Our customers want big negatives that print well without enlarging, from a camera that goes into a coat pocket.
We need a folding bellows camera for 120 roll film, 60,000 a year.

1. It takes standard 120 film: spool 66 mm long, 25 mm over the flanges, 5 mm slotted bore, backing paper 62.7 mm wide. Eight pictures of 56 x 84 mm to a roll. Wound film must not run back.
2. Closed, at most 195 x 105 x 60 mm over everything that sticks out. At most 750 g without film.
3. One press opens it and brings the lens to its working position, square and locked. It closes by hand with less than 10 N.
4. Open, its front edge takes a downward push of 30 N without lasting bend.
5. Lens of f/5.6 or faster. At f/8 the blur is at most 0.1 mm over the whole picture. Focus from infinity to 2 m.
6. One press takes the picture, with at most 6 N. Speeds of 1/25, 1/50 and 1/125 s, each within half a stop, and a setting that holds the shutter open while pressed.
7. The user frames from waist height, with the picture upright or sideways.
8. It goes on a 3/8-16 tripod screw both ways round, with at least 5 mm of thread. It takes a standard cable release. It also stands open on a table unaided.
9. No light leaks in an hour of full sun.
10. Factory cost of at most €60.
11. The maker is a small-metalware works with bench assembly. It can't grind bores under 3 mm, and it makes no optical glass.

## Design

**What the film and the pocket fix**

The picture is 56 x 84 mm, so its diagonal is 101 mm. A 110 mm lens covers that with a normal view, and its middle then stands about 115 mm from the film. A rigid box would be twice as deep as the 60 mm allowed, so the lens has to fold away.

A spool goes at each end of the picture, 63.5 mm from the lens axis. With chambers of 13 mm radius round the 25 mm flanges, the body comes to 160 x 81 x 36 mm. I die cast it in aluminium A380, because it carries the gate, film rails, chambers and pivot pads in one piece. Zinc would weigh about 2.5 times as much, against a limit of 750 g for everything. The casting needs 1 degree of draft outside, and its accurate holes are drilled afterwards. The back and the bed (the front flap that carries the lens) are drawn from 0.8 mm steel.

The film runs by its edges in a channel 63.2 mm wide, which leaves 0.25 mm each side of the paper. A sprung plate presses it on the rails, and a leaf in each chamber keeps the roll tight. The user spaces the pictures by the paper's numbers, seen through a red window. A counter with a stop would be handier, but it adds a train of parts against the €60.

The winding key must turn one way only. I use a wrap spring of 0.9 mm wire in a 9 mm drum inside the key's plate. It slips forwards and grips backwards, and takes no room outside the body.

**Getting the lens out, and holding it square**

A lens carriage pulled along rails by hand is simple, but need 3 asks for one press. So the bed, two uprights and two links form a four-bar chain with the body. The links pivot 7.8 mm from the bed's hinge. If they pivoted on the hinge itself, the uprights would keep their angle to the bed and never rise. As the bed drops, the links swing the uprights up and the lens board with them.

A torsion spring at the hinge drives this. It has 28 coils of 1.1 mm wire, about 0.89 N mm per degree. Preloaded by 90 degrees, it gives 80 N mm open and 160 N mm shut. The many coils keep the shut figure down: 160 / 101.5 is only 1.6 N at the bed's front edge.

To lock the bed, a stud on each upright runs to the end of a slot in a long strut. A second, upper strut drops its own stud into a notch in the first. One flank of the notch slopes at 6 degrees, below the friction angle of steel on steel, so the stud wedges and stays. Pressing the upper struts frees them.

The 30 N push acts 101.5 mm from the hinge, about 3 N m. The upper struts pull on a line 26 mm from the foot pivot, so each takes at most about 60 N. The load meets the stud 2 mm beside the strut's straight part. That bends the strut at 60 x 2 / 1.23 = 98 MPa, and the 2 mm tail of its stud at 60 x 0.7 / 0.785 = 53 MPa. Both stay under 140 MPa, the least yield to reckon with in DC01, and the stud's C10C is no softer. The links take a share too, because the uprights pull on them as the bed is pushed down: I estimate 70 N in each. That bends the 2 mm tail of the foot rivet at 70 x 2.3 / 0.785 = 205 MPa. Play and friction can shift the share, so this needs a test; if the tail bends, it must be made thicker.

Play would let the lens nod, so the holes are set off by their 0.05 mm of radial play. Two bowed spring stays also draw the lens board onto seats in the uprights. I estimate 6 N in each, acting 4.7 mm from the board's pivots.

The bellows folds into 18 layers of 0.3 mm, 5.4 mm in the 8.6 mm behind the board.

**Lens and focus**

One cemented group would be cheaper. Its field curves to a radius of roughly 1.5 focal lengths, so at the corner the image lies 50.5² / 330 = 7.7 mm off the film. At f/8 that is a blur of about 1 mm. I take a triplet of bought glass, which I estimate at f/4.5 and 0.09 mm of blur at f/8.

Moving the whole lens to focus at 2 m takes 110² / 1890 = 6.4 mm, and the linkage has only one open position. So only the front cell turns, in a 1.5 mm pitch thread. Its 290 degrees give 1.2 mm, which should reach 1.5 m. Each camera is set at infinity on a ground glass, and three grub screws then lock the focus ring on the cell.

**One press, about five newtons**

Cocking the shutter from the winding key would need a drive across the bellows. Instead the release cocks it: a thin finger pushes a drive lever back, slips off, and the lever flies back and throws the blades open. The drive spring pulls with up to 6 N at 5 mm, which is 2.7 N at the 11 mm nose. With the release's own spring, the thumb feels (2.7 x 12.5 + 4.1 x 4.5) / 10.5 = 5 N.

Time goes with the root of spring force, so a fivefold range of speeds by springs alone would need 25 times the force. That can't be had under 6 N. A small flywheel, geared 60 to 9, delays the closing instead, and a cam on the speed ring sets how far it is wound.

The blades are 0.05 mm spring steel. The levers that take blows are moulded from steel powder and hardened. Their bores are reamed first, since 2 mm is too small for this shop to grind. The case, plate, cover and the speed, iris and focus rings are zinc die castings.

The finder has a mirror and a cross-shaped mask of 10.6 x 7.1 mm behind a 14 mm lens. Those are the picture's proportions both ways round, and the finder swivels by 90 degrees.

**Sixty thousand sets of struts**

Struts, links, uprights and brackets are stamped from 1 mm sheet. The links, slotted struts and stays are flat, so one die serves both sides. The slotted struts are C45, because studs rub in them; the other struts are DC01. The rivets of the linkage are cold headed with a shoulder, so a peened joint stays free. Lenses, screws, dowels, E-clips, washers and the take-up spool are bought.

The bed and front linkage are riveted up in a jig, and the shutter is built on its own. The bed is hinged to the body and the struts are riveted in. Then come finder, bellows and shutter, clamped by a slotted ring that is turned through the gate. Infinity is set, the body's coverings are glued on, and key, spool pins, back, latch and handle follow.

**Against the brief**

1. Film: met. The gate is 56 x 84 mm and the spool has 0.4 mm of end play. The grip of the wrap spring is to be tested.
2. Size and mass: met, at 175 x 94 x 52 mm and 665 g, against 195 x 105 x 60 mm and 750 g.
3. Opening: one button; locking and squareness are to be tested. Closing works out at about 5 N before friction, hinge spring and catch together; to be tested.
4. 30 N on the front edge: to be tested, for the foot rivets and for the slotted struts, whose bending across the slots isn't worked out.
5. Lens: f/4.5, 0.09 mm and 1.5 m are estimates, to be tested. The 0.01 mm to spare at f/8 allows only 0.08 mm of focus error, so the tolerances of lens seats and film must be worked out too. The mounts cut the light at full opening to about half at the picture's ends and 37 % in the corners.
6. Release: 5 N by calculation, friction to be tested. The speeds should run at about 1/33, 1/50 and 1/135 s; the slowest is 0.4 stop fast. To be tested. The shutter stays open while pressed, but has no setting that holds it open by itself.
7. Framing: met. The finder takes in 10.6 / 14 = 0.76 by 7.1 / 14 = 0.51, and the lens 84 / 110 = 0.76 by 56 / 110 = 0.51.
8. Tripod: met, with 6.5 mm of thread in the side and 6.7 mm in the bed, where 5 mm is asked. Table: met, on the 55 mm wide back hinge and a folding leg under the bed, 99.5 mm in front of it, with the weight between them. Cable release: met. The socket's bore narrows inwards and is cut with the standard taper tap for cable releases, because a parallel M3 thread would need an adapter.
9. Light: to be tested. A lip of the body reaches about 2 mm inside the back, and the bellows is glued all round at both ends. The red window has no cover, so only the backing paper guards the film there. That stays open: unless the test shows the paper to be enough, the back needs a slide over the window, which isn't in the model yet.
10. Cost: not costed; pieces, glass and bench time must be priced against the €60 before release. The shared stampings, front-cell focusing and red window serve it; setting infinity by hand works against it.
11. Maker: met. No small bore is ground, and all the glass is bought.

design.py (build123d, millimetres) builds the pieces and their assembly, and ends with product, the parts list, where each made piece names the folder of its shop programs. Its other words: bodies: what moves as one, the first standing still; joins: how the copies of a body hold; joints: a tree, each at 0 in the pose drawn; stops: copies that meet at the end of a range; loops: pins that close a linkage; couples: gears, screws, belts and cables; followers: pushed along until they touch; plucks: bent aside at the tip; springs: their two ends; order: each copy with the way it comes from, and how far; show: about six seconds of the product at work; along: threaded on before the wire is fixed; pushed: stays until it is moved on; slings: cloth or cord fast to two bodies; in_place: wound, tied or threaded where it sits; limbs: a latch, tab or flap that bends as part of its piece; yearly: how many are made in a year; spec: the ratings, loads, sizes and flows of such a product; aside: pushed off its place meanwhile. Part 1 of 3:

FILE: design.py
"""Self-erecting 6 x 9 folding camera for 120 roll film, with a 110 mm f/4.5 triplet in a leaf shutter."""
from functools import cache
from math import acos, asin, atan2, cos, degrees, dist, pi, radians, sin, tan

from build123d import *


def polar(r, angle, at=(0, 0)):
    return (at[0] + r * cos(radians(angle)), at[1] + r * sin(radians(angle)))


def bearing(a, b):
    return degrees(atan2(b[1] - a[1], b[0] - a[0]))


def hole(at, along, d, depth, **finish):
    return {"at": at, "along": along, "d": d, "depth": depth, **finish}


# ---- Body and back. Origin: where the lens axis meets the seam; x forward, z up.
OUTLINE = [(0, 80), (7.2, 79.9), (14.2, 73), (18, 48)]  # a quarter of the faceted side
FRONT, END = OUTLINE[-1][0], OUTLINE[0][1]
SIDE = 40.5  # half the width
DRAFT, EDGE_R, SHELL, LEATHER, BORDER = 1, 2.4, 0.8, 0.5, 4
LIP = 1.2  # the light trap stands this far inside the back
FILM, FLOOR, TROUGH = -14.3, -12.8, -14.2  # film rails, recess floor, floor beside the film
GATE, FILM_W, RAIL_H = (56, 84), 63.2, 0.4  # 6 x 9 frame; channel for 120 film and its 62.7 backing paper
RECESS_Y, RECESS_TOP, RECESS_SILL, RECESS_END = 38.7, 54, -51.35, 48
SPOOL_Z, SPOOL_L, SPOOL_D, CORE_D = 63.5, 66, 25, 11.4  # 120 spool
CHAMBER_R, CHAMBER_Y, WALL = 13, 36.8, 1.3
DRAG_X, DRAG_W, DRAG_T, DRAG_SCREWS = 13.2, 8, 0.2, (-3, 3)  # a leaf in each chamber keeps the roll tight
DRAG_ANGLE, DRAG_PRELOAD = 20, 4  # it presses with 0.7 N on the bare core and 4 N on a full roll
BUSH_D, BUSH_FIT = 12, 0.04
COLLAR_D, COLLAR_H = 13.2, 0.8  # the bushes seat on the metal, and their flanges stand 0.3 clear of the covering
SKIN, COLLAR_HOLE = SIDE + COLLAR_H, COLLAR_D + 0.6
BUSH_L = SKIN - CHAMBER_Y
ROLLER, ROLLER_D, ROLLER_BORE, ROLLER_L = (-12.95, 51.4), 3, 2.2, 73  # they stand proud of the rails
T, PIN_D, KNUCKLE_R = 1, 2, 1.05  # sheet of struts, links and hinges; hinge pins and the knuckles that turn on them
BACK_PIN, KNUCKLE_Y, LUG_W = (0, -END - T - KNUCKLE_R), 27.5, 4.5
AXIS = T + KNUCKLE_R - BACK_PIN[1]  # the lens axis above the floor
LATCH_T, LATCH_X, LATCH_SCREWS, LATCH_STUD = 0.5, 3.8, (-19, -9), (-3.2, 12)
LATCH_PRELOAD, LATCH_BITE, LATCH_LIFT = 0.3, 1.3, 6  # the stud's collar holds the leaf up; 6 N lift it off the stud
PLATE, PLATE_T, ARM_Z, WINDOW, WINDOW_T = (62, 92), 0.3, 36, (-18, -20), 0.5  # pressure plate and red window
PLATE_PRELOAD = 1.5  # degrees by which its arms are cranked further than they sit: 1.5 N on the rails
STRAP_W, STRAP_T = 11.5, 1.2
LOOP_Y, LOOP_L, LOOP_W, LOOP_R, LOOP_GAP, LOOP_WIRE, LOOP_TILT = 35, 6.5, 15.5, 1.6, 0.2, 1.4, 35
CLIP_T, CLIP_PAD, CLIP_SCREWS = 0.6, 0.4, ((3.5, 25.5), (3.5, 30.5))  # the pad lets the back pass under the clip
LOOP_Z = END + 3.5
KEY_ANGLE, BOW_Z, BOW_T = -27, 3.2, 1.2
BOW = [(-0.6, 1.2), (0.7, 1.2), (0.7, 3.3), (2.9, 3.3), (3.6, 0)]  # half of the yoke round the rivet
BOW_RIM = [(-0.6, 6.1), (3.2, 6.1), (5.8, 11.2), (12.8, 11.2)]
BOW_EYE = [(4.9, 4.9), (7.1, 8.6), (11.4, 8.6)]
HUB_R, HUB_Z, DOG_R, DOG_Z = 7.8, (1.25, 1.9), 5.5, (-BUSH_L - 1.4, -BUSH_L - 0.1)
DRUM_D, CLUTCH_WIRE, CLUTCH_COILS, CLUTCH_Z, CLUTCH_PRELOAD = 9, 0.9, 3, 0.1 - BUSH_L, 15  # wrap spring

# ---- Folding front: pivots (x, z) with the bed open
HINGE, FOOT = (15, -49), (10, -43)  # bed hinge and strut foot
BRACKET, LINK, STUD, BOARD, KNEE = (102.5, -31), (90.5, -36.5), (89.5, -11), (89.5, 1.5), (31.8, -27.5)
STRUT_L, STRUT_ANGLE, STRUT_W = 60, 115, 7.4
TOP = polar(STRUT_L, STRUT_ANGLE, KNEE)
STAY_TOP, STAY_FOOT = (86, -8), (91.5, -50)  # the stays keep the lens board parallel to the film
STAY_T, STAY_W, STAY_BOW, STAY_SHORT = 0.8, 1.3, (8, 23), 0.3  # each is a spring that pulls with 6 N when the front is open
PLAY = 0.05  # radial, at each pivot. Holes are set off by it, so that the links are taut with the bed square
# inner faces of the layers, from the middle
STAY_Y, CHEEK_Y, HEAD_Y, UPRIGHT_Y, LINK_Y, SLOTTED_Y, KNEE_Y, STRUT_Y = 29, 30, 31.2, 31.7, 32.9, 34.6, 35.8, 36.6
BED_X, BED_Y, BED_RIM, BED_KNEE, BED_FLOOR, BED_SLOPE, BED_TRIM = (19, 117.5), 38.3, -48, -52, -61, 38, 20.4
BED_BUSH, LEG, LEG_Y, LEG_T = 42, (99.5, -64.3), -3, 1.5
WASHER_GAP = 0.85  # the spring washers of leg and finder are pressed this flat
APRON_X, CATCH_X, CATCH_T = 110.3, 113.25, 1
BUTTON, BUTTON_RIB, BUTTON_COLLAR, BUTTON_STROKE = (11.4, 51.2), (11, 13.5), 22, 2.5
BED_WIRE, BED_COIL_R, BED_COILS, BED_PRELOAD = 1.1, 1.65, 28, 90  # 160 N mm shut and 80 open
KNUCKLE_END = 35.6  # the bed's hinge ends here, between two lugs of the body
SEAT_X, SEAT_Z, SEAT_L = -4, TOP[1] - 8, 8.5  # strut springs
SLOT_W, STUD_D, LOCK_SLOT_W, LOCK_D = 2.9, 2, 3.2, 2.5
LOCK_L, LOCK_RUN, LOCK_WEDGE = 3, 0.8, 6  # the notch before and behind the lock stud's seat, and the slope of its lower flank
FRONT_SLOT = [(33.4, -22.8), (35.5, -22.5), (38.2, -22.2), (48.7, -24.2), (55.2, -25), (61, -24.5), (71, -20.8),
              (75.4, -18.7), (81, -17.8), (85.2, -17.2), (88.2, -14.3)]
REAR_SLOT = [(18, -39.8), (22, -39.6), (25.2, -37.5), (27.3, -33.6), polar(LOCK_L, STRUT_ANGLE + 90, KNEE)]
PANEL = [(94.6, -49), (95.6, -41.8), (102.8, -38.4), (105.4, -42.8), (108.9, -45.5), (109.3, -49)]
PLEAT, CREST_X, CREST_Z, CREST_Y, PLEAT_DEPTH = 12.6, 19.5, 39.7, 27, (2.1, 3.2)
CLOTH, BELLOWS_PLATE_T = 0.3, 0.5  # folded, its 18 layers take 5.4 of the 8.6 behind the lens board
BELLOWS_TAPER, BELLOWS_MOST = (0.064, 0.245), (28, 44.5)  # of sides and top
CREASE, CREASE_PAIR = ((15, 16.5), (88, 6.3)), 1.3  # lines pressed into the sides, above and below the axis

# ---- Shutter. Origin: the lens board's face; z forward, angles from the far side over the top.
# The release's finger cocks the drive and slips off; the blades stay shut. The drive's spring runs it back: the lobe on its finger throws the
# blades open and holds them while it spins up the flywheel, then lets them snap shut. The speed ring's cam sets how far the flywheel is wound.
# B and three speeds, marked 1/25, 1/50 and 1/125, which run at about 1/33, 1/50 and 1/135; no T setting and no self-timer
BOARD_X, BOARD_R, MOUNT_D = 93, 30, 30
CASE_R, CASE_IN, CASE_Z, BORE_R = 27.5, 26, (1.6, 2.8, 12.2), 10.6  # rear face, floor, front; the bore gives f/4.5
POST_R, SCREWS, LOCATOR = 23, (60, 180, 300), (23, 0)
LEAVES, LEAF_T, LEAF_PITCH = 6, 0.1, 0.15
IRIS_R, IRIS_PIN, IRIS_TURN, LEAF_TURN, IRIS_TAB = 18.8, -14, 22, 21.5, 147
FELT_T, FELT_GAP = 0.8, 0.7  # squeezed so, the felts give the rings friction
IRIS_RING_D, IRIS_Z, DECK_R, COVER_R = 42, (FELT_GAP, CASE_Z[0] - 0.02), CASE_IN - 0.15, 27.9
IRIS_COVER_Z, IRIS_COVER_T, BLADE_T, BLADE_Z, DECK_Z = 3.8, 0.3, 0.05, (4.2, 4.32), (4.45, 5.9)
BLADE_ANGLE, BLADE_R, BLADE_ARM, BLADE_THROW = 300, 17, 3, 1.25
DRIVE_PIN = polar(BLADE_R - BLADE_THROW, BLADE_ANGLE)
LEVER = polar(13, BLADE_ANGLE - 90, polar(BLADE_R, BLADE_ANGLE))
LEVER_Z, LEVER_TURN, LEVER_TAIL = (8.6, 9.5), 11.5, polar(7.4, 90, LEVER)
RELEASE, RELEASE_Z, RELEASE_TURN, KNOB = polar(22, 100), (8.8, 9.6), 23, polar(31.5, 90)
FINGER_L, FINGER_ANGLE, FINGER_T, FINGER_BITE, NOSE_L = 12.5, -36, 0.2, 1.2, 11
DRIVE, NOSE_ANGLE = polar(FINGER_L + NOSE_L - FINGER_BITE, FINGER_ANGLE, RELEASE), FINGER_ANGLE + 180
DRIVE_Z, DRIVE_TURN, HEEL = (9.2, 10), 21, polar(5, 55, DRIVE)
LOBE_R, LOBE = 23.95, (-98.8, -94.3, -89.5)  # from the drive's pivot: end and start of the dwell, foot of the ramp
MODULE, SECTOR_TEETH, PINION_TEETH, TOOTH_SHIFT, MESH_ANGLE = 0.4, 60, 9, 0.16, 92  # retard gear
WHEEL, WHEEL_D, WHEEL_Z, GEAR_Z = (18.2, -0.5), 14.4, (7.05, 9.8), (5.95, 6.9)
SECTOR = polar(-MODULE * (SECTOR_TEETH + PINION_TEETH) / 2, MESH_ANGLE, WHEEL)
SECTOR_PIN, SECTOR_TURN, SPEED_STEP = polar(5.2, 76, SECTOR), 28, 8
RETARDS = {SPEED_STEP: SECTOR_TURN, 0: SECTOR_TURN, -SPEED_STEP: 13, -2 * SPEED_STEP: 5}  # ring's turn: sector's turn, for B, 1/25, 1/50, 1/125
BULB, BULB_PIN, BULB_HOOK, BULB_TURN = polar(21, 195), polar(22.9, 232), (-15.1, -6.9), 6
HOOK, LEVER_HOOK, HOOK_NECK = polar(17.5, 100), polar(6, 90, LEVER), 1.5
SECTOR_STOP, WHEEL_KEEPER = (23.05, -8.95), (21, 4.6)
ARBORS, ARBOR_L, ARBOR_BORE, BLADE_PIN_L = (LEVER, DRIVE, SECTOR), 6, PIN_D + 0.04, 4  # steel pivots in the mechanism plate
ANCHORS = {"Release spring": polar(17.2, 188), "Drive spring": polar(22, 85.5), "Retard spring": polar(12.8, 310)}
RING_R, RING_Z, CAM_Z, COVER_Z = 28.5, (12.3, 14.7 - FELT_GAP), 11.2, (12.4, 13.6, 14.7, 15.7)
FOCUS_R, FOCUS_Z, FOCUS_D, FOCUS_PITCH, FOCUS_TURN, FOCUS_INDEX = 18.5, (14, 23.5), 30, 1.5, 290, 144  # 1.2 of travel focuses at 1.5 m
CELL_R, CELL_FRONT, GRUBS, GRUB_Z = 16.4, 21, (0, 120, 240), 18  # the front cell, and the screws that lock the ring on it
# The triplet: diameter, z of the front vertex, thickness, front and rear radius (positive if convex); f 110, field flat within 1.5
LENSES = {"Front lens": (27, 23.3, 4.6, 29, 340), "Middle lens": (23, 14.9, 1.2, -82, -27.9), "Rear lens": (25.5, -5.3, 2.7, 370, 52)}
SPANNER_W, SPANNER_DEPTH = 1.5, 0.8  # slots in the rear cell and the retaining ring
FOCUS_STOP, STOP_Z = polar(19.6, FOCUS_INDEX), 10.4  # the stop pin is also the index of the distance scale
SCALE_T, SCALE_Z, SCALE_ARC, SCALE_WIDE, SCALE_SCREWS = 0.4, (1.8, 7, 10.6), (68, 193), (112, 146), (74, 187)
SCALE_CORNER = 1.2
SCALE_SCREW_Z, TICK_L, SPEED_INDEX, STOP_TICKS = 4.4, 1.2, 135, (147, 144, 138, 133, 128.5, 125.5)  # f/4.5 to f/22
SOCKET_ANGLE, SOCKET_Z = 152, 8.9
FINDER, FINDER_R, FINDER_Z, FINDER_TOP, FINDER_CROWN, MIRROR_Z = (20.4, 28.8), 6.6, (7.5, 22.5, 25.5), 9.5, 40, 16
MASK, MASK_Y, VIEWING_W, FINDER_SEAT = (10.6, 7.1), 6.5, 10.8, 23.4  # the cross is the 6 x 9 frame, both ways round, behind a 14 mm lens
FINDER_TURN, FINDER_PEG = 90, (70, 140)  # it swivels for use with the camera on its side

# ---- Shoulder rivets: head d, head height, shoulder d, shoulder length, tail d, grip, sunk tail
RIVETS = {
    "Link rivet": (5.2, 0.5, 3, 1.2, 2, T, False),
    "Upright rivet": (5.2, 0.6, 3, 1.8, 2, T, False),
    "Slot stud": (3.7, 0.5, STUD_D, 1.85, 1.6, T, False),
    "Lock stud": (4.4, 0.5, LOCK_D, 1.3, 2, T, False),
    "Board rivet": (3, 0.5, 2, 1.3, 1.4, T, False),
    "Stay rivet": (3, 3.1, 2, 1.2, 1.4, STAY_T, False),  # its head meets the upright when the lens board stands square
    "Foot rivet": (5.2, 0.5, 3, 2.9, 2, 4.5, True),
    "Strut rivet": (5.2, 0.5, 3, 1.2, 2, 2.6, True),
}

# ---- Drilled holes
BODY_HOLES = [
    *[hole((0, s * SIDE, z), (0, -s, 0), BUSH_D - 0.3, 6, ream=BUSH_D) for s in (-1, 1) for z in (-SPOOL_Z, SPOOL_Z)],
    *[hole((HINGE[0], s * SIDE, HINGE[1]), (0, -s, 0), 1.8, 6.5, ream=PIN_D) for s in (-1, 1)],
    *[hole((x, s * SIDE, z), (0, -s, 0), 2.1, depth, countersink=3.4) for s in (-1, 1) for (x, z), depth in ((FOOT, 6.5), (TOP, 4.5))],
    *[hole((ROLLER[0], s * SIDE, e * ROLLER[1]), (0, -s, 0), 1.8, 5.5, ream=PIN_D) for s in (-1, 1) for e in (-1, 1)],
    *[hole((0, s * (KNUCKLE_Y + 0.2 + LUG_W), BACK_PIN[1]), (0, -s, 0), 1.8, 6, ream=PIN_D) for s in (-1, 1)],
    hole((BUTTON[0], SIDE, BUTTON[1]), (0, -1, 0), 4.5, 4),
    hole((BUTTON[0], BUTTON_RIB[1] + 0.5, BUTTON[1]), (0, -1, 0), 2, 4.5),
    *[hole((x, y, END + CLIP_PAD), (0, 0, -1), 1.25, 5.4, tap=1.6) for x, y in
      [(LATCH_X, y) for y in LATCH_SCREWS] + [(x, s * y) for x, y in CLIP_SCREWS for s in (-1, 1)]],
    *[hole((DRAG_X, y, z), (1, 0, 0), 1.25, 4, tap=1.6) for y in DRAG_SCREWS for z in (-SPOOL_Z, SPOOL_Z)],
]
CASE_HOLES = [
    hole((*polar(CASE_R + 0.8, SOCKET_ANGLE), SOCKET_Z), (*polar(-1, SOCKET_ANGLE), 0), 3.8, 4, ream=4),
    *[hole((*polar(CASE_R, a), SCALE_SCREW_Z), (*polar(-1, a), 0), 1.25, 3, tap=1.6) for a in SCALE_SCREWS],
]
COVER_HOLES = [*[hole((*polar(POST_R, a), DECK_Z[1]), (0, 0, 1), 1.25, 6, tap=1.6, tap_depth=4.5) for a in SCREWS],
               hole((*FOCUS_STOP, COVER_Z[1]), (0, 0, -1), PIN_D, 5)]
FOCUS_HOLES = [hole((*polar(FOCUS_R, a), GRUB_Z), (*polar(-1, a), 0), 1.25, 3.5, tap=1.6) for a in GRUBS]
FINDER_HOLES = [hole((0, 0, 0), (0, 0, 1), 1.6, 6.5, tap=2, tap_depth=5)]


# ---- Shared features
def drill(holes):
    """Cuts the holes from the part that is being built."""
    for h in holes:
        with Locations(Plane(h["at"], z_dir=h["along"])):
            d = h.get("ream") or h.get("tap") or h["d"]
            Cylinder(d / 2, h["depth"], align=(Align.CENTER, Align.CENTER, Align.MIN), mode=Mode.SUBTRACT)
            if sink := h.get("countersink"):
                Cone(sink / 2, 0, sink / 2, align=(Align.CENTER, Align.CENTER, Align.MIN), mode=Mode.SUBTRACT)


def face(points, r=0):
    """A polygon, its corners rounded to r."""
    with BuildSketch() as s:
        with BuildLine():
            FilletPolyline(points, radius=r, close=True) if r else Polyline(points, close=True)
        make_face()
    shape = s.sketch.face()
    return shape if shape.normal_at().Z > 0 else -shape


def sector(r0, r1, a0, a1):
    with BuildSketch() as s:
        with BuildLine():
            for r in (r0, r1):
                ThreePointArc(polar(r, a0), polar(r, (a0 + a1) / 2), polar(r, a1))
            for a in (a0, a1):
                Line(polar(r0, a), polar(r1, a))
        make_face()
    return s.sketch


def bar(a, b, width):
    with BuildSketch() as s:
        SlotCenterPoint(((a[0] + b[0]) / 2, (a[1] + b[1]) / 2), b, width)
    return s.sketch


def strip(start, heading, t, *steps):
    """The section of bent sheet along its middle line: steps are lengths, or (angle to the left, inside radius)."""
    with BuildSketch() as s:
        with BuildLine():
            Line(polar(t / 2, heading + 90, start), polar(t / 2, heading - 90, start))
            for step in steps:
                if isinstance(step, tuple):
                    angle, r = step[0], step[1] + t / 2
                    out = heading - 90 if angle > 0 else heading + 90
                    centre = polar(-r, out, start)
                    for skin in (r - t / 2, r + t / 2):
                        ThreePointArc(*[polar(skin, out + angle * f, centre) for f in (0, 0.5, 1)])
                    start, heading = polar(r, out + angle, centre), heading + angle
                else:
                    end = polar(step, heading, start)
                    for skin in (t / 2, -t / 2):
                        Line(polar(skin, heading + 90, start), polar(skin, heading + 90, end))
                    start = end
            Line(polar(t / 2, heading + 90, start), polar(t / 2, heading - 90, start))
        make_face()
    return s.sketch


def joggle(rise, angle, t=T, r=0.5):
    """Three steps of a strip that shift it sideways by rise."""
    way = 1 if rise > 0 else -1
    straight = (abs(rise) - (2 * r + t) * (1 - cos(radians(angle)))) / sin(radians(angle))
    return (way * angle, r), straight, (-way * angle, r)


def prism(section, plane, start, end, mode=Mode.ADD):
    """Extrudes a section along the plane's normal, into the part that is being built."""
    extrude(plane.offset(start) * section, end - start, dir=plane.z_dir, mode=mode)


def post(at, d, z0, z1, taper=0, mode=Mode.ADD):
    """A round post or hole along z that narrows toward z1."""
    with BuildSketch(Plane.XY.offset(z0), mode=Mode.PRIVATE) as s:
        with Locations(at):
            Circle(d / 2)
    extrude(Plane.XY.offset(z0) * s.sketch_local, z1 - z0, taper=taper, mode=mode)


def turned(profile):
    """Revolves points (r, z), or (r, z, fillet), about z."""
    with BuildPart() as p:
        with BuildSketch(Plane.XZ) as s:
            add(face([q[:2] for q in profile]))
            for r, z, radius in (q for q in profile if q[2:]):
                fillet(s.vertices().sort_by_distance((r, z))[0], radius)
        revolve(axis=Axis.Z)
    return p.part


def tube(outer, inner, length):
    return turned([(inner / 2, 0), (outer / 2, 0), (outer / 2, length), (inner / 2, length)])


def flat(outline, t, holes=(), z=0):
    """A blank of sheet with round holes (centre, d)."""
    with BuildPart() as p:
        prism(outline, Plane.XY, z, z + t)
        for at, d in holes:
            post(at, d, z, z + t, mode=Mode.SUBTRACT)
    return p.part


def disc(d, at=(0, 0)):
    return Pos(at) * Face(Wire.make_circle(d / 2))


def both_ways(half):
    """A half outline and its mirror image about the first axis."""
    return half + [(u, -v) for u, v in reversed(half) if v]


def handed(part, side):
    return part if side < 0 else part.mirror(Plane.XY)


def wire(path, d):
    with BuildPart() as p:
        with BuildSketch(Plane(path @ 0, z_dir=path % 0)):
            Circle(d / 2)
        sweep(path=path)
    return p.part


# ---- Body
def side_view(inset):
    """The faceted side, whole, drawn in by inset."""
    half = both_ways(OUTLINE)
    return face(half + [(-x, z) for x, z in half[-2:0:-1]]).outer_wire().offset_2d(-inset, Kind.INTERSECTION)


@cache
def envelope(inset=0):
    """The outer shape of body and back together, drawn in by inset."""
    with BuildPart() as p:
        prism(Face(side_view(EDGE_R)), Plane.XZ, -SIDE, SIDE)
        y, fall = SIDE - EDGE_R, 20 * tan(radians(DRAFT))
        prism(face(both_ways([(-20, y - fall), (0, y), (20, y - fall)])), Plane.XY, -END, END, Mode.INTERSECT)
        offset(amount=EDGE_R - inset, kind=Kind.ARC)
    return p.part


@cache
def recess():
    """The room for the folded front."""
    lean = tan(radians(1.2))
    wall = lambda x: RECESS_Y - (FRONT - x) * lean
    with BuildPart() as p:
        prism(face([(TROUGH, -RECESS_END), (0, -49.2), (7, RECESS_SILL + 0.2), (20, RECESS_SILL - 0.05), (20, RECESS_TOP + 0.2), (10, RECESS_TOP),
                    (0, 49.2), (TROUGH, RECESS_END)]), Plane.XZ, -SIDE, SIDE)
        prism(face(both_ways([(FLOOR, 0), (FLOOR, 32.5), (TROUGH, 32.6), (TROUGH, 37.3), (-6, 37.5), (SEAT_X, wall(SEAT_X)), (20, wall(20))])), Plane.XY, -END, END, Mode.INTERSECT)
        for z in (-SPOOL_Z, SPOOL_Z):
            prism(disc(2 * (CHAMBER_R + WALL), (0, z)), Plane.XZ, -SIDE, SIDE, Mode.SUBTRACT)
        fillet(p.faces().filter_by(Plane.YZ).group_by(Axis.X)[0].edges(), 0.6)
    return p.part


def rib(x, z0, z1, y0, y1):
    """A drafted rib that rises from the floor of the recess to x."""
    with BuildSketch(Plane.YZ.offset(x), mode=Mode.PRIVATE) as s:
        with Locations(((y0 + y1) / 2, (z0 + z1) / 2)):
            Rectangle(abs(y1 - y0), z1 - z0)
    return extrude(Plane.YZ.offset(x) * s.sketch_local, TROUGH - x, taper=-0.8, mode=Mode.PRIVATE)

@cache
def body_casting():
    with BuildPart() as p:
        # inner frame, with the lip that traps light inside the back
        prism(face(both_ways([(0, END), (-2, END), (-2, 72), (-8.5, 68), (-9.5, 58), (-15.4, 54.5)])), Plane.XZ, -SIDE, SIDE)
        add(envelope(LIP), mode=Mode.INTERSECT)
        add(envelope().split(Plane.YZ))
        ribs = [rib(BUTTON[0] + 2.2, BUTTON[1] - 2.5, RECESS_TOP + 1, *BUTTON_RIB)]
        for s in (-1, 1):  # lugs for the bed's pin, pads for the strut pivots and seats for their springs
            ribs += [rib(HINGE[0] + 2.4, -53, HINGE[1] + 2.4, s * (KNUCKLE_END + 0.25), s * SIDE),
                     rib(FOOT[0] + 3, -53, FOOT[1] + 3, s * (SLOTTED_Y + T + 0.15), s * SIDE),
                     rib(TOP[0] + 3, TOP[1] - 3, TOP[1] + 3, s * (STRUT_Y + T + 0.15), s * SIDE),
                     rib(SEAT_X, SEAT_Z - 2, TOP[1], s * (STRUT_Y - 0.6), s * SIDE)]
        add(recess().cut(*ribs), mode=Mode.SUBTRACT)
        for s in (-1, 1):
            with Locations(Plane((SEAT_X, s * (STRUT_Y + T / 2), SEAT_Z), z_dir=(1, 0, 0))):
                Cone(0.65, 0.5, 1.2, align=(Align.CENTER, Align.CENTER, Align.MIN))
            prism(face([(0, END - 1), (0, END + CLIP_PAD), (6, END + CLIP_PAD - 0.05), (6, END - 1)]), Plane.XZ, s * (CLIP_SCREWS[0][1] - 2.5), s * (LOOP_Y + 0.5))
            prism(disc(3.8, BACK_PIN) + face([(0, BACK_PIN[1] - 1.9), (5, -79.5), (0, -79.5)]), Plane.XZ, s * (KNUCKLE_Y + 0.2), s * (KNUCKLE_Y + 0.2 + LUG_W))
        with BuildPart(mode=Mode.SUBTRACT):  # spool chambers
            for e in (-1, 1):
                z = e * SPOOL_Z
                mouth = face([(0, z - e * CHAMBER_R), (-18, z - e * (CHAMBER_R + 1.6)), (-18, z + e * (CHAMBER_R + 0.6)), (0, z + e * CHAMBER_R)])
                prism(disc(2 * CHAMBER_R, (0, z)) + mouth, Plane.XZ, -SIDE, SIDE)
            prism(face(both_ways([(14, CHAMBER_Y - 0.3), (-18, CHAMBER_Y + 0.35)])), Plane.XY, -END, END, Mode.INTERSECT)
        for z in (-SPOOL_Z, SPOOL_Z):  # flats for the drag springs
            prism(Pos(0, z) * face(both_ways([(0, DRAG_W / 2 + 0.5), (DRAG_X, DRAG_W / 2 + 0.2)])), Plane.XZ, -30, 30, Mode.SUBTRACT)
        # the film runs by its edges on two rails
        prism(face(both_ways([(FILM + RAIL_H, GATE[0] / 2 + 0.2), (FILM, GATE[0] / 2 + 0.3), (FILM, FILM_W / 2), (-18, FILM_W / 2 + 0.2)])), Plane.XY, -56, 56, Mode.SUBTRACT)
        with BuildSketch(Plane.YZ.offset(FILM)):
            RectangleRounded(*GATE, 1)
        extrude(amount=FLOOR - FILM, mode=Mode.SUBTRACT)
    return p.part


def make_body():
    with BuildPart() as p:
        add(body_casting())
        drill(BODY_HOLES)
    return p.part


BACK_HOLES = [((0, s * ARM_Z), 2.1) for s in (-1, 1)] + [(WINDOW, 10)]


def make_back():
    with BuildPart() as p:
        add(envelope())
        add(envelope(SHELL), mode=Mode.SUBTRACT)
        split(bisect_by=Plane.YZ.offset(-0.1), keep=Keep.BOTTOM)
        for z in (-SPOOL_Z, SPOOL_Z):
            prism(disc(COLLAR_HOLE, (0, z)), Plane.XZ, -SIDE - 1, SIDE + 1, Mode.SUBTRACT)
        for at, d in BACK_HOLES:
            prism(disc(d, at), Plane.YZ, -FRONT - 1, -FRONT + 2, Mode.SUBTRACT)
        post(LATCH_STUD, 1.5, END - 2, END + 1, mode=Mode.SUBTRACT)
    return p.part


def make_back_hinge():
    with BuildPart() as p:
        prism(strip((-6.5, -END - T / 2), 0, T, 6.5, (-280, KNUCKLE_R)), Plane.XZ, -KNUCKLE_Y, KNUCKLE_Y)
    return p.part


def make_back_latch():  # a leaf whose eye drops over the stud on the back
    y0, y1 = LATCH_SCREWS[0] - 3, LATCH_STUD[1]
    with BuildPart() as p:
        prism(strip((7, LATCH_T / 2), 180, LATCH_T, 13.3, (-40, 4 * LATCH_T), 2.2), Plane.XZ, -SIDE, SIDE)
        prism(face([(1, y0), (6.6, y0), (6.6, y1 + 3.5), (-10, y1 + 3.5), (-10, y1 - 3.5), (1, y1 - 3.5)], 1), Plane.XY, -1, 5, Mode.INTERSECT)
        for y in LATCH_SCREWS:  # slotted, to set the latch to the back
            prism(bar((LATCH_X - 0.4, y), (LATCH_X + 0.4, y), 1.7), Plane.XY, -1, 1, Mode.SUBTRACT)
        prism(bar(polar(0.5, 90, LATCH_STUD), polar(-0.5, 90, LATCH_STUD), 2.7), Plane.XY, -1, 1, Mode.SUBTRACT)
    return p.part


def make_pressure_plate():  # two sprung arms press it on the gate
    w, l = PLATE
    with BuildPart() as p:
        with BuildSketch():
            RectangleRounded(w, l, 3)
            with Locations((0, -23.5), (0, 23.5)):
                Rectangle(13, 37, mode=Mode.SUBTRACT)
            with Locations((-WINDOW[0], WINDOW[1])):
                Circle(5, mode=Mode.SUBTRACT)
        extrude(amount=PLATE_T)
        rise = FILM + FRONT - SHELL - PLATE_T
        with BuildPart() as arm:
            prism(strip((5, PLATE_T / 2), 0, PLATE_T, 2, *joggle(rise, 7, PLATE_T, 2), 11.5), Plane.YZ, -4.5, 4.5)
            post((0, ARM_Z), 2.1, 0, 5, mode=Mode.SUBTRACT)
        add(arm.part.rotate(Axis.Z, 180))
    return p.part


def make_drag_spring():
    with BuildPart() as p:
        root, toe = (DRAG_ANGLE, 1), (-DRAG_ANGLE - 10, 2)
        rise = DRAG_X - CORE_D / 2 - DRAG_T - (root[1] + toe[1] + DRAG_T) * (1 - cos(radians(DRAG_ANGLE)))
        prism(strip((0, DRAG_T / 2), 0, DRAG_T, 6, root, rise / sin(radians(DRAG_ANGLE)), toe, 1), Plane.XZ, -DRAG_W / 2, DRAG_W / 2)
        post((DRAG_SCREWS[1], 0), 1.7, 0, DRAG_T, mode=Mode.SUBTRACT)
        mirror(about=Plane.YZ)
    return p.part


def make_red_window():
    return flat(disc(14), WINDOW_T)


def make_side_covering(button=False):
    with BuildPart() as p:
        prism(Face(side_view(BORDER)), Plane.XY, 0, LEATHER)
        split(bisect_by=Plane.YZ.offset(0.1))
        for z in (-SPOOL_Z, SPOOL_Z):
            post((0, z), COLLAR_HOLE, 0, LEATHER, mode=Mode.SUBTRACT)
        if button:
            prism(bar((BUTTON[0], -BUTTON[1]), (FRONT, -BUTTON[1]), 5), Plane.XY, 0, LEATHER, Mode.SUBTRACT)
    return p.part


FACET = degrees(atan2(OUTLINE[3][0] - OUTLINE[2][0], OUTLINE[2][1] - OUTLINE[3][1]))
PANEL_W = 2 * (SIDE - BORDER)


def make_front_covering():
    return flat(face(both_ways([(11, PANEL_W / 2), (23, PANEL_W / 2)]), 0.5), LEATHER)


def make_back_covering():
    corner, r = (-FRONT - LEATHER / 2, -OUTLINE[3][1]), EDGE_R
    short = r * tan(radians(FACET / 2))
    with BuildPart() as p:
        prism(strip(polar(23, FACET - 90, corner), 90 + FACET, LEATHER, 23 - short, (-FACET, r), 2 * (OUTLINE[3][1] - short), (-FACET, r), 23 - short),
              Plane.XZ, -PANEL_W / 2, PANEL_W / 2)
        for at, d in BACK_HOLES:
            prism(disc(max(d, 4), at), Plane.YZ, -FRONT - 1, -FRONT + 1, Mode.SUBTRACT)
    return p.part


# ---- Handle
EYE_R = LOOP_WIRE / 2 + 0.1


def make_handle_clip():
    with BuildPart() as p:
        r = 0.6
        reach = LOOP_Y + EYE_R - r
        heel = CLIP_SCREWS[0][1] - 2.5
        prism(strip((heel, CLIP_T / 2), 0, CLIP_T, reach - heel, (90, r), LOOP_Z - END - CLIP_PAD - r - CLIP_T, (235, EYE_R)), Plane.YZ, -STRAP_W / 2, STRAP_W / 2)
        for at in CLIP_SCREWS:
            post(at, 1.8, 0, CLIP_T, mode=Mode.SUBTRACT)
    return p.part


def make_handle_loop():
    w = LOOP_W / 2
    with BuildLine() as path:
        FilletPolyline((LOOP_GAP / 2, 0), (w, 0), (w, -LOOP_L), (-w, -LOOP_L), (-w, 0), (-LOOP_GAP / 2, 0), radius=LOOP_R)
    return wire(path.wire(), LOOP_WIRE)


STRAP_BAR = polar(LOOP_L, 180 - LOOP_TILT, (LOOP_Y, LOOP_Z))
STRAP_EYE = STRAP_BAR[0] - STRAP_T + LOOP_WIRE / 2
STRAP_TOP, STRAP_RIVET = STRAP_BAR[1] + 2 * STRAP_T, STRAP_EYE - 8


def make_handle():
    t = STRAP_T
    fold = [(-215, t), 2.87, (35, t), 8]  # each end goes round its loop and lies under the strap
    with BuildPart() as p:
        prism(strip((0, STRAP_TOP - t / 2), 0, t, STRAP_EYE, *fold), Plane.YZ, -STRAP_W / 2, STRAP_W / 2)
        post((0, STRAP_RIVET), 2.1, END, STRAP_TOP, mode=Mode.SUBTRACT)
        mirror(about=Plane.XZ)
    return p.part


# ---- Spool fittings. Origin: under the flange; z outward.
SPIGOT = (BUSH_D + BUSH_FIT) / 2  # knurled
COLLAR = [(SPIGOT, -COLLAR_H), (COLLAR_D / 2, -COLLAR_H), (COLLAR_D / 2, 0)]
SPOOL_END = SPOOL_L / 2 + 0.3 - SKIN
PIVOT_R, PIVOT_L = 2.4, 2.5  # for the 5 mm bore of a 120 spool
TRIPOD_D, TRIPOD_PITCH = 9.525, 25.4 / 16  # 3/8-16 UNC tripod thread
FLANGE = [(10.3, 0), (10.3, 0.7), (8.2, 1.5), (7.6, 1.5), (7.6, 1.9), (6.8, 1.9), (6.8, 2.4), (5.4, 2.4), (TRIPOD_D / 2, 1.7)]
TRIPOD_BUSH = [(0, SPOOL_END - PIVOT_L), (PIVOT_R - 0.5, SPOOL_END - PIVOT_L), (PIVOT_R, SPOOL_END - PIVOT_L + 0.5), (PIVOT_R, SPOOL_END),
               (SPIGOT - 0.4, SPOOL_END), (SPIGOT, SPOOL_END + 0.7), *COLLAR, *FLANGE,
               (TRIPOD_D / 2, -4.8), (4.85, -4.8), (4.85, -7.2), (0, -7.2)]  # 6.5 of full thread, and its relief
BED_BUSH_PROFILE = [(TRIPOD_D / 2, -5), (BUSH_D / 2, -5), (BUSH_D / 2, 0), *FLANGE]
KEY_PLATE = [(DRUM_D / 2, -BUSH_L), (SPIGOT - 0.3, -BUSH_L), (SPIGOT, 0.5 - BUSH_L), *COLLAR, (9.3, 0), (9.3, 0.8), (8.7, 1.2), (3.05, 1.2),
             (3.05, -0.6), (DRUM_D / 2, -0.6)]
CLIP_Z = SPOOL_END - 0.2
SPRING_FLOOR, PIVOT_TOP, PIN_STROKE = 1.2, 4, 5.2  # drawn right out, the pin lets the spool slide off the key's dog
PIVOT_BUSH = [(3.7, -BUSH_L), (SPIGOT - 0.3, -BUSH_L), (SPIGOT, 0.5 - BUSH_L), *COLLAR, (7.5, 0), (7.5, 1.5), (4.5, PIVOT_TOP), (PIVOT_R + 0.05, PIVOT_TOP),
              (PIVOT_R + 0.05, SPRING_FLOOR), (3.2, SPRING_FLOOR), (3.2, CLIP_Z + 0.6 + PIN_STROKE), (3.7, CLIP_Z + 0.6 + PIN_STROKE)]
SPOOL_PIN = [(0, CLIP_Z - PIVOT_L), (PIVOT_R - 0.5, CLIP_Z - PIVOT_L), (PIVOT_R, CLIP_Z - PIVOT_L + 0.5), (PIVOT_R, CLIP_Z - 0.03), (1.6, CLIP_Z - 0.03),
             (1.6, CLIP_Z + 0.63), (PIVOT_R, CLIP_Z + 0.63), (PIVOT_R, PIVOT_TOP), (5.5, PIVOT_TOP), (5.5, PIVOT_TOP + 1.5), (4.5, PIVOT_TOP + 2), (0, PIVOT_TOP + 2)]


def make_tripod_bush():
    return turned(TRIPOD_BUSH)


def make_bed_bush():
    return turned(BED_BUSH_PROFILE)


def make_key_plate():
    return turned(KEY_PLATE)


def make_pivot_bush():
    return turned(PIVOT_BUSH)


def make_spool_pin():
    return turned(SPOOL_PIN)


def make_key_hub():
    with BuildPart() as p:
        add(turned([(1.05, DOG_Z[0]), (2.94, DOG_Z[0]), (3, HUB_Z[0]), (HUB_R, HUB_Z[0]), (HUB_R, HUB_Z[1]), (6.8, HUB_Z[1]), (6.6, 2.2), (2.7, 2.2), (2.7, 4.1), (1.05, 4.1)]))
        prism(sector(2.5, 5.6, 110, 250), Plane.XY, 2.2, 3.3)  # stops the raised bow
        for r in (3.4, 4.5):
            prism(sector(r, r + 0.4, 118, 242), Plane.XY, 3.1, 3.3, Mode.SUBTRACT)
        prism(face(both_ways([(-0.95, 8), (0.95, 8)])), Plane.XY, 2.3, 5, Mode.SUBTRACT)
        prism(face(both_ways([(-4, 0.8), (4, 0.8)])), Plane.XY, -7, CLUTCH_Z + CLUTCH_WIRE + 0.2, Mode.SUBTRACT)  # drives dog and clutch
    return p.part


def make_key_dog():  # its blade fits the slot of a 120 spool
    (floor, top), tip = DOG_Z, SPOOL_END - PIVOT_L
    with BuildPart() as p:
        add(turned([(1.05, tip + 0.7), (1.75, tip), (PIVOT_R - 0.1, tip), (PIVOT_R, SPOOL_END), (DOG_R - 0.1, SPOOL_END), (DOG_R, top), (3.05, top),
                    (3.05, floor), (1.05, floor)]))
        for s in (-1, 1):
            prism(face(both_ways([(s * 2, 1), (s * 4.6, 1)])), Plane.XY, tip + 0.3, SPOOL_END)
            prism(face(both_ways([(s * 1.6, 0.75), (s * 3.2, 0.75)])), Plane.XY, floor, top)
    return p.part


def make_key_bow():
    with BuildSketch() as s:
        with BuildLine():
            Polyline(BOW_RIM[::-1] + both_ways(BOW) + [(x, -y) for x, y in BOW_RIM])
            ThreePointArc(BOW_RIM[-1], (15.9, 0), (BOW_RIM[-1][0], -BOW_RIM[-1][1]))
        make_face()
        with BuildLine():
            for way in (1, -1):
                Polyline([(x, way * y) for x, y in BOW_EYE])
            for (x, y), crown in ((BOW_EYE[0], 6.3), (BOW_EYE[-1], 13)):
                ThreePointArc((x, y), (crown, 0), (x, -y))
        make_face(mode=Mode.SUBTRACT)
        fillet(s.vertices().filter_by(lambda v: v.X > 2), 0.7)
    return flat(s.sketch, BOW_T, z=BOW_Z - BOW_T / 2)


KEY_RIVET_HEAD = [(0, 5.3), (0.7, 5.3), (0.9, 5.1), (1.6, 5.1), (1.8, 4.9), (2.5, 4.9), (2.75, 4.6), (2.75, 4.1), (1, 4.1)]


def make_key_rivet():
    tip = SPOOL_END - PIVOT_L
    return turned(KEY_RIVET_HEAD + [(1, tip + 0.7), (1.7, tip), (0, tip)])


CLUTCH_R, TANG_R, TANG_L = (DRUM_D - CLUTCH_WIRE) / 2 + 0.02, 1.4, 1.1
TANG_LEAN = degrees(asin(TANG_R / (CLUTCH_R - TANG_R)))
TANG_ROOT = (CLUTCH_R - TANG_R) * cos(radians(TANG_LEAN))


def make_clutch_spring():  # slips in the key plate when winding, expands and grips against the way back
    with BuildLine() as tang:
        Line((TANG_ROOT - TANG_L, 0), (TANG_ROOT, 0))
        JernArc((TANG_ROOT, 0), (1, 0), TANG_R, 70)
    with BuildPart() as p:
        add(tube(2 * CLUTCH_R + CLUTCH_WIRE, 2 * CLUTCH_R - CLUTCH_WIRE, (CLUTCH_COILS + 1) * (CLUTCH_WIRE + 0.02)))
        add(Pos(0, 0, CLUTCH_WIRE / 2 + 0.01) * wire(tang.wire(), CLUTCH_WIRE - 0.02))
    return p.part


# ---- Bed
@cache
def dish(inset=0):
    """The bed's outer shape, solid and running up past its rim, drawn in by inset."""
    knee = BED_KNEE + EDGE_R * tan(radians(45 - BED_SLOPE / 2))
    floor = BED_FLOOR + EDGE_R
    run = (knee - floor) / tan(radians(BED_SLOPE))
    x0, x1, y = BED_X[0] + EDGE_R, BED_X[1] - EDGE_R, BED_Y - EDGE_R
    with BuildPart() as p:
        prism(face([(x0, -40), (x0, knee), (x0 + run, floor), (x1 - run, floor), (x1, knee), (x1, -40)]), Plane.XZ, -y, y)
        prism(face([(-y, -40), (-y, knee), (run - y, floor), (y - run, floor), (y, knee), (y, -40)]), Plane.YZ, 0, 130, Mode.INTERSECT)
        offset(amount=EDGE_R - inset, kind=Kind.ARC)
    return p.part


def make_bed():
    with BuildPart() as p:
        add(dish())
        add(dish(SHELL), mode=Mode.SUBTRACT)
        split(bisect_by=Plane.XY.offset(BED_RIM), keep=Keep.BOTTOM)
        split(bisect_by=Plane.YZ.offset(BED_TRIM))
        post((BED_BUSH, 0), BUSH_D + 0.1, BED_FLOOR - 1, BED_FLOOR + 2, mode=Mode.SUBTRACT)
    return p.part


def bed_pad():
    """What the covering lies on and round: the dish, the tripod bush and the leg's mount."""
    with BuildPart() as p:
        add(dish())
        post((BED_BUSH, 0), 21.6, BED_FLOOR, BED_FLOOR - 2, 30)
        with BuildSketch(Plane((LEG[0] - 0.5, LEG_Y + 3, BED_FLOOR), x_dir=(1, 0, 0), z_dir=(0, 0, -1))):
            RectangleRounded(9.5, 15, 1.5)
        extrude(amount=2, taper=30)
    return p.part


def make_bed_covering():
    with BuildPart() as p:
        add(dish(-LEATHER))
        add(bed_pad(), mode=Mode.SUBTRACT)
        split(bisect_by=Plane.XY.offset(BED_KNEE - 2), keep=Keep.BOTTOM)
    return p.part


def on_slope(depth):
    """How far in from the bed's rim the middle of a sheet T thick, lying on its slope, is at this z."""
    return (BED_KNEE - depth) / tan(radians(BED_SLOPE)) + (SHELL + T / 2) / sin(radians(BED_SLOPE))


def make_bed_hinge():
    z, r = HINGE[1] - KNUCKLE_R - T / 2, 1
    corner, short = (BED_X[0] + on_slope(z), z), (r + T / 2) * tan(radians(BED_SLOPE / 2))
    with BuildPart() as p:
        prism(strip(polar(10, -BED_SLOPE, corner), 180 - BED_SLOPE, T, 10 - short, (BED_SLOPE, r), corner[0] - short - HINGE[0] + PLAY, (-280, KNUCKLE_R)),
              Plane.XZ, -KNUCKLE_END, KNUCKLE_END)
        prism(face(both_ways([(12, 16.8), (17.6, 16.8)])), Plane.XY, -60, -40, Mode.SUBTRACT)
        slope = Plane((corner[0], 0, z), x_dir=(0, 1, 0), z_dir=(sin(radians(BED_SLOPE)), 0, cos(radians(BED_SLOPE))))
        for s in (-1, 1):  # its corners follow the dish
            prism(face([(s * KNUCKLE_END, -1.5), (s * KNUCKLE_END, -10), (s * 27, -10)]), slope, -T, T, Mode.SUBTRACT)
    return p.part


BED_LEGS, BED_LEG_ANGLE, BED_PITCH = (6.5, 4.5), 29, BED_WIRE + 0.03


def make_bed_spring():  # one leg on the sill, the other on the hinge
    length = (BED_COILS + BED_LEG_ANGLE / 360) * BED_PITCH
    with BuildPart() as p:
        add(Pos(0, 0, -(length + BED_WIRE) / 2) * tube(2 * BED_COIL_R + BED_WIRE, 2 * BED_COIL_R - BED_WIRE, length + BED_WIRE))
        for angle, leg, z in ((0, -BED_LEGS[0], -length / 2), (BED_LEG_ANGLE, BED_LEGS[1], length / 2)):
            root = polar(BED_COIL_R, angle - 90)
            add(wire(Edge.make_line((*root, z), (*polar(leg, angle, root), z)), BED_WIRE - 0.02))
    return p.part


FOOT_Z = BED_KNEE - (BED_Y - CHEEK_Y - T / 2 - on_slope(BED_KNEE)) * tan(radians(BED_SLOPE))  # where cheek and slope meet
PANEL_DEPTH, BRACKET_HOLES = 0.4, ((BRACKET, 2.1), (STAY_FOOT, 1.5))


def bracket_form(foot=4):
    """The bracket as formed, before its outline is trimmed."""
    r, turn = 1, 90 - BED_SLOPE
    short = (r + T / 2) * tan(radians(turn / 2))
    with BuildPart() as p:
        prism(strip((-20, CHEEK_Y + T / 2), 180, T, -20 - FOOT_Z - short, (turn, r), foot), Plane.YZ, 80, 120)
        for z, grow, mode in ((CHEEK_Y, 0.6, Mode.ADD), (CHEEK_Y + T, 0.2, Mode.SUBTRACT)):
            panel = Face(face(PANEL, 0.8).outer_wire().offset_2d(grow))
            extrude(Plane.XY.offset(z) * panel, -PANEL_DEPTH, dir=(0, 0, 1), taper=45, mode=mode)
    return p.part


def bracket_outline():
    with BuildSketch() as outline:
        with BuildLine():
            Polyline((114, -43.3), (114, -51), (106, -57), (106, -62), (87.2, -62), (87.2, -50), (91.3, -41.7), polar(3.2, 135, BRACKET))
            ThreePointArc(*[polar(3.2, a, BRACKET) for a in (135, 70, 10)])
            Spline(polar(3.2, 10, BRACKET), (106.4, -35.4), (108.3, -39.5), (111.2, -42.5), (114, -43.3))
        make_face()
    return outline.sketch.face()


def make_bracket(side=-1):
    with BuildPart() as p:
        add(bracket_form())
        prism(bracket_outline(), Plane.XY, 20, 40, Mode.INTERSECT)
        for at, d in BRACKET_HOLES:
            post(at, d, CHEEK_Y - 1, CHEEK_Y + 2, mode=Mode.SUBTRACT)
    return handed(p.part, side)

def make_front_plate():  # ties the two sides together; spot welded to the panels of the brackets
    y, r, low, high = CHEEK_Y - PANEL_DEPTH - SHELL / 2, 0.5, -53.5, -29
    leg = APRON_X - SHELL - r - 100
    with BuildPart() as p:
        prism(strip((100, -y), 0, SHELL, leg, (90, r), 2 * (y - r) - SHELL, (90, r), leg), Plane.XY, low, high)
        # above the rim of the bed only its legs stand, so that the finder swings in 2 clear of it
        prism(face([(104.5, high), (104.5, -36), (100, -42), (100, low), (112, low), (112, low + 5), (100 + leg, low + 5), (100 + leg, high)]),
              Plane.XZ, -SIDE, SIDE, Mode.INTERSECT)
    return p.part


def make_bed_catch():  # its ramp pushes the button's collar aside, its shoulder drops behind it
    y, top, shoulder, r, turn = BUTTON_COLLAR - 0.3, -39.5, -43.5, 1, 90 - BED_SLOPE
    foot = BED_KNEE - (BED_X[1] - CATCH_X - on_slope(BED_KNEE)) * tan(radians(BED_SLOPE))
    with BuildPart() as p:
        prism(strip((CATCH_X, top), -90, CATCH_T, top - foot - (r + CATCH_T / 2) * tan(radians(turn / 2)), (-turn, r), 5), Plane.XZ, -SIDE, 0)
        prism(face([(y, shoulder), (y + 2.5, shoulder), (y + 2.5, -62), (y + 6.5, -62), (y + 6.5, top), (y + 2.4, top), (y, shoulder + 0.6)], 0.25),
              Plane.YZ, 100, 120, Mode.INTERSECT)
    return p.part


def make_leg_mount():
    drop = BED_FLOOR - LEG[1]
    with BuildPart() as p:
        prism(strip((9, drop - SHELL / 2), 180, SHELL, 9 - SHELL - 0.4, (90, 0.4), drop + 1.3), Plane.YZ, -3, 3)
        prism(disc(2.1), Plane.XZ, -2, 2, Mode.SUBTRACT)
    return p.part


def make_leg():
    heel, tip = BED_FLOOR - LEG[1], -AXIS - LEG[1]
    with BuildSketch() as s:
        Circle(2.5)
        add(face([(0, 0), (2.5, 0), (2.5, heel), (1.2, heel)], 0.3))  # the heel stops it under the bed
        add(face([(-1.7, 0), (-1.7, tip + 3), (-0.5, tip), (0.5, tip), (1.7, tip + 3), (1.7, 0)], 0.6))
    return flat(s.sketch, LEG_T, [((0, 0), 2.1)])


BUTTON_CLIP = BUTTON_RIB[0] - 0.6
BUTTON_PIN = [(0, BUTTON_CLIP - 1), (0.95, BUTTON_CLIP - 1), (0.95, BUTTON_CLIP), (0.75, BUTTON_CLIP), (0.75, BUTTON_CLIP + 0.45), (0.95, BUTTON_CLIP + 0.45),
              (0.95, BUTTON_RIB[1] + BUTTON_STROKE), (1.25, BUTTON_RIB[1] + BUTTON_STROKE), (1.25, BUTTON_COLLAR), (2.2, BUTTON_COLLAR), (2.2, BUTTON_COLLAR + 1),
              (1, BUTTON_COLLAR + 1), (1, 38.5), (2.2, 38.5), (2.2, 44), (1.7, 44.5), (0, 44.5)]


def make_button():
    return turned(BUTTON_PIN)


# ---- Struts and links, drawn as seen from the near side; z outward
def set_off(pivot, toward, by=PLAY):
    return polar(by, bearing(pivot, toward), pivot)


def make_link():
    with BuildSketch() as s:
        with BuildLine():
            Spline(polar(3.6, -60, LINK), (84.8, -43.5), (76.6, -45.3), (65, -45.5))
            Polyline((65, -45.5), (24, -45.5), polar(3.6, -90, FOOT))
            ThreePointArc(*[polar(3.6, a, FOOT) for a in (-90, 180, 100)])
            Polyline(polar(3.6, 100, FOOT), (28, -38.6), (36.7, -34.5), (39, -36.3), (73, -37.9))
            Spline((73, -37.9), (79.8, -37.6), (85.5, -35.4), polar(3.6, 120, LINK))
            ThreePointArc(*[polar(3.6, a, LINK) for a in (120, 30, -60)])
        make_face()
    return flat(s.sketch, T, [(set_off(FOOT, LINK), 3.1), (set_off(LINK, FOOT), 3.1)])


def make_slotted_strut():
    with BuildSketch() as s:
        with BuildLine():
            Polyline(polar(3.6, 150, FOOT), (13, -33), (25.8, -24))
            Spline((25.8, -24), (32.1, -19.7), (36, -18.4), tangents=((1, 0.7), (1, 0.1)))
            Line((36, -18.4), (82.5, -13.9))
            TangentArc((82.5, -13.9), polar(3.4, 175, STUD), tangent=(1, 0.1))
            ThreePointArc(*[polar(3.4, a, STUD) for a in (175, 90, -10)])
            ThreePointArc(polar(3.4, -10, STUD), (94, -14.8), (97.3, -15.1))
            Line((97.3, -15.1), (98.1, -20.3))
            Spline((98.1, -20.3), (89.3, -20.6), (79.5, -23.1), (63.3, -28.3), (56, -29.2), (48.7, -29.6), (42.2, -30.7), (37, -33.9), (32.5, -39.2),
                   (26, -43.6), (18.4, -46), polar(3.6, -90, FOOT))
            ThreePointArc(*[polar(3.6, a, FOOT) for a in (-90, 210, 150)])
        make_face()
        for points, width in ((FRONT_SLOT, SLOT_W), (REAR_SLOT, LOCK_SLOT_W)):
            SlotArc(Edge.make_spline([Vector(q) for q in points]), width, mode=Mode.SUBTRACT)
        # the slot narrows to the seat of its stud, which stops the bed
        mouth, seat = FRONT_SLOT[-1], STUD_D / 2 + 0.02
        with Locations(Location(STUD, bearing(mouth, STUD))):
            add(face(both_ways([(-dist(mouth, STUD), SLOT_W / 2), (0, seat)])) + disc(2 * seat), mode=Mode.SUBTRACT)
        # the lock stud wedges the strut down by the notch's lower flank, and carries a load on the bed by the upper one
        lower = lambda x: x * tan(radians(LOCK_WEDGE)) - LOCK_D / 2 - 0.01
        upper = lower(LOCK_RUN) + LOCK_D + 0.02
        with Locations(Location(KNEE, STRUT_ANGLE - 90)):
            add(face([(-LOCK_L, lower(-LOCK_L)), (LOCK_RUN, lower(LOCK_RUN)), (LOCK_RUN, upper), (-LOCK_L, upper + 0.05)])
                + disc(LOCK_D + 0.02, (LOCK_RUN, upper - LOCK_D / 2 - 0.01)), mode=Mode.SUBTRACT)
    return flat(s.sketch, T, [(FOOT, 3.1)])


def make_upper_strut(side=-1):
    spring = SEAT_X + SEAT_L
    with BuildPart() as p:
        along = Plane((*KNEE, 0), x_dir=(*polar(1, STRUT_ANGLE), 0), z_dir=(*polar(1, STRUT_ANGLE - 90), 0))
        prism(strip((-5, KNEE_Y + T / 2), 0, T, 8.5, *joggle(STRUT_Y - KNEE_Y, 25), 65), along, -12, 12)
        seat = face([(spring, SEAT_Z + 2), (spring, SEAT_Z + 0.55), (spring - 1.3, SEAT_Z + 0.55), (spring - 1.3, SEAT_Z - 0.55), (spring, SEAT_Z - 0.55),
                     (spring, SEAT_Z - 2), (spring + 5, SEAT_Z - 2), (spring + 5, SEAT_Z + 2)])
        prism(bar(KNEE, TOP, STRUT_W) + seat, Plane.XY, 30, 40, Mode.INTERSECT)
        for at, d in ((KNEE, 2.1), (TOP, 3.1)):
            post(at, d, 30, 40, mode=Mode.SUBTRACT)
    return handed(p.part, side)


def make_upright(side=-1):
    with BuildSketch() as outline:
        with BuildLine():
            ThreePointArc(*[polar(3, a, BOARD) for a in (180, 95, 10)])
            Polyline(polar(3, 10, BOARD), (93.1, -5.2), (97, -15), (98.1, -21.5), polar(3.4, 45, BRACKET))
            ThreePointArc(*[polar(3.4, a, BRACKET) for a in (45, -10, -65)])
            Line(polar(3.4, -65, BRACKET), polar(3.6, -65, LINK))
            ThreePointArc(*[polar(3.6, a, LINK) for a in (-65, -120, 180)])
            Line(polar(3.6, 180, LINK), polar(3, 180, BOARD))
        make_face()
    with BuildPart() as p:
        prism(strip((-42, UPRIGHT_Y + T / 2), 0, T, 15, *joggle(LINK_Y - UPRIGHT_Y, 35), 20.3, *joggle(HEAD_Y - LINK_Y, 35), 8), Plane.YZ, 80, 110)
        prism(outline.sketch, Plane.XY, 20, 40, Mode.INTERSECT)
        for at, d in ((set_off(BRACKET, HINGE), 3.1), (LINK, 2.1), (STUD, 1.7), (BOARD, 2.1)):
            post(at, d, 20, 40, mode=Mode.SUBTRACT)
        post((STAY_TOP[0] - 0.16, STAY_TOP[1]), 3.4, 20, 40, mode=Mode.SUBTRACT)  # the seat of the stay's rivet, with room for the coats
    return handed(p.part, side)


def make_stay():  # its bow stretches as the bed opens, and draws the lens board against its seat and the link taut
    way, r = bearing(STAY_FOOT, STAY_TOP), (STAY_BOW[1] - STAY_BOW[0]) / 2
    start, end = [set_off(STAY_FOOT, STAY_TOP, along) for along in STAY_BOW]
    foot = set_off(STAY_FOOT, STAY_TOP, STAY_SHORT)
    with BuildSketch() as s:
        add([disc(4.6, foot), bar(foot, start, 2 * STAY_W), bar(end, STAY_TOP, 2 * STAY_W), disc(3.8, STAY_TOP)])
        with Locations(polar(r, way, start)):
            add(sector(r - STAY_W / 2, r + STAY_W / 2, way - 180, way))
    return flat(s.sketch, STAY_T, [(STAY_TOP, 1.5), (foot, 2.1)])


def rivet_head(head, high, shoulder, length, tail):
    return [(0, length + high), (head / 2 - 0.25, length + high), (head / 2, length + high - 0.25), (head / 2, length), (shoulder / 2, length),
            (shoulder / 2, 0), (tail / 2, 0)]
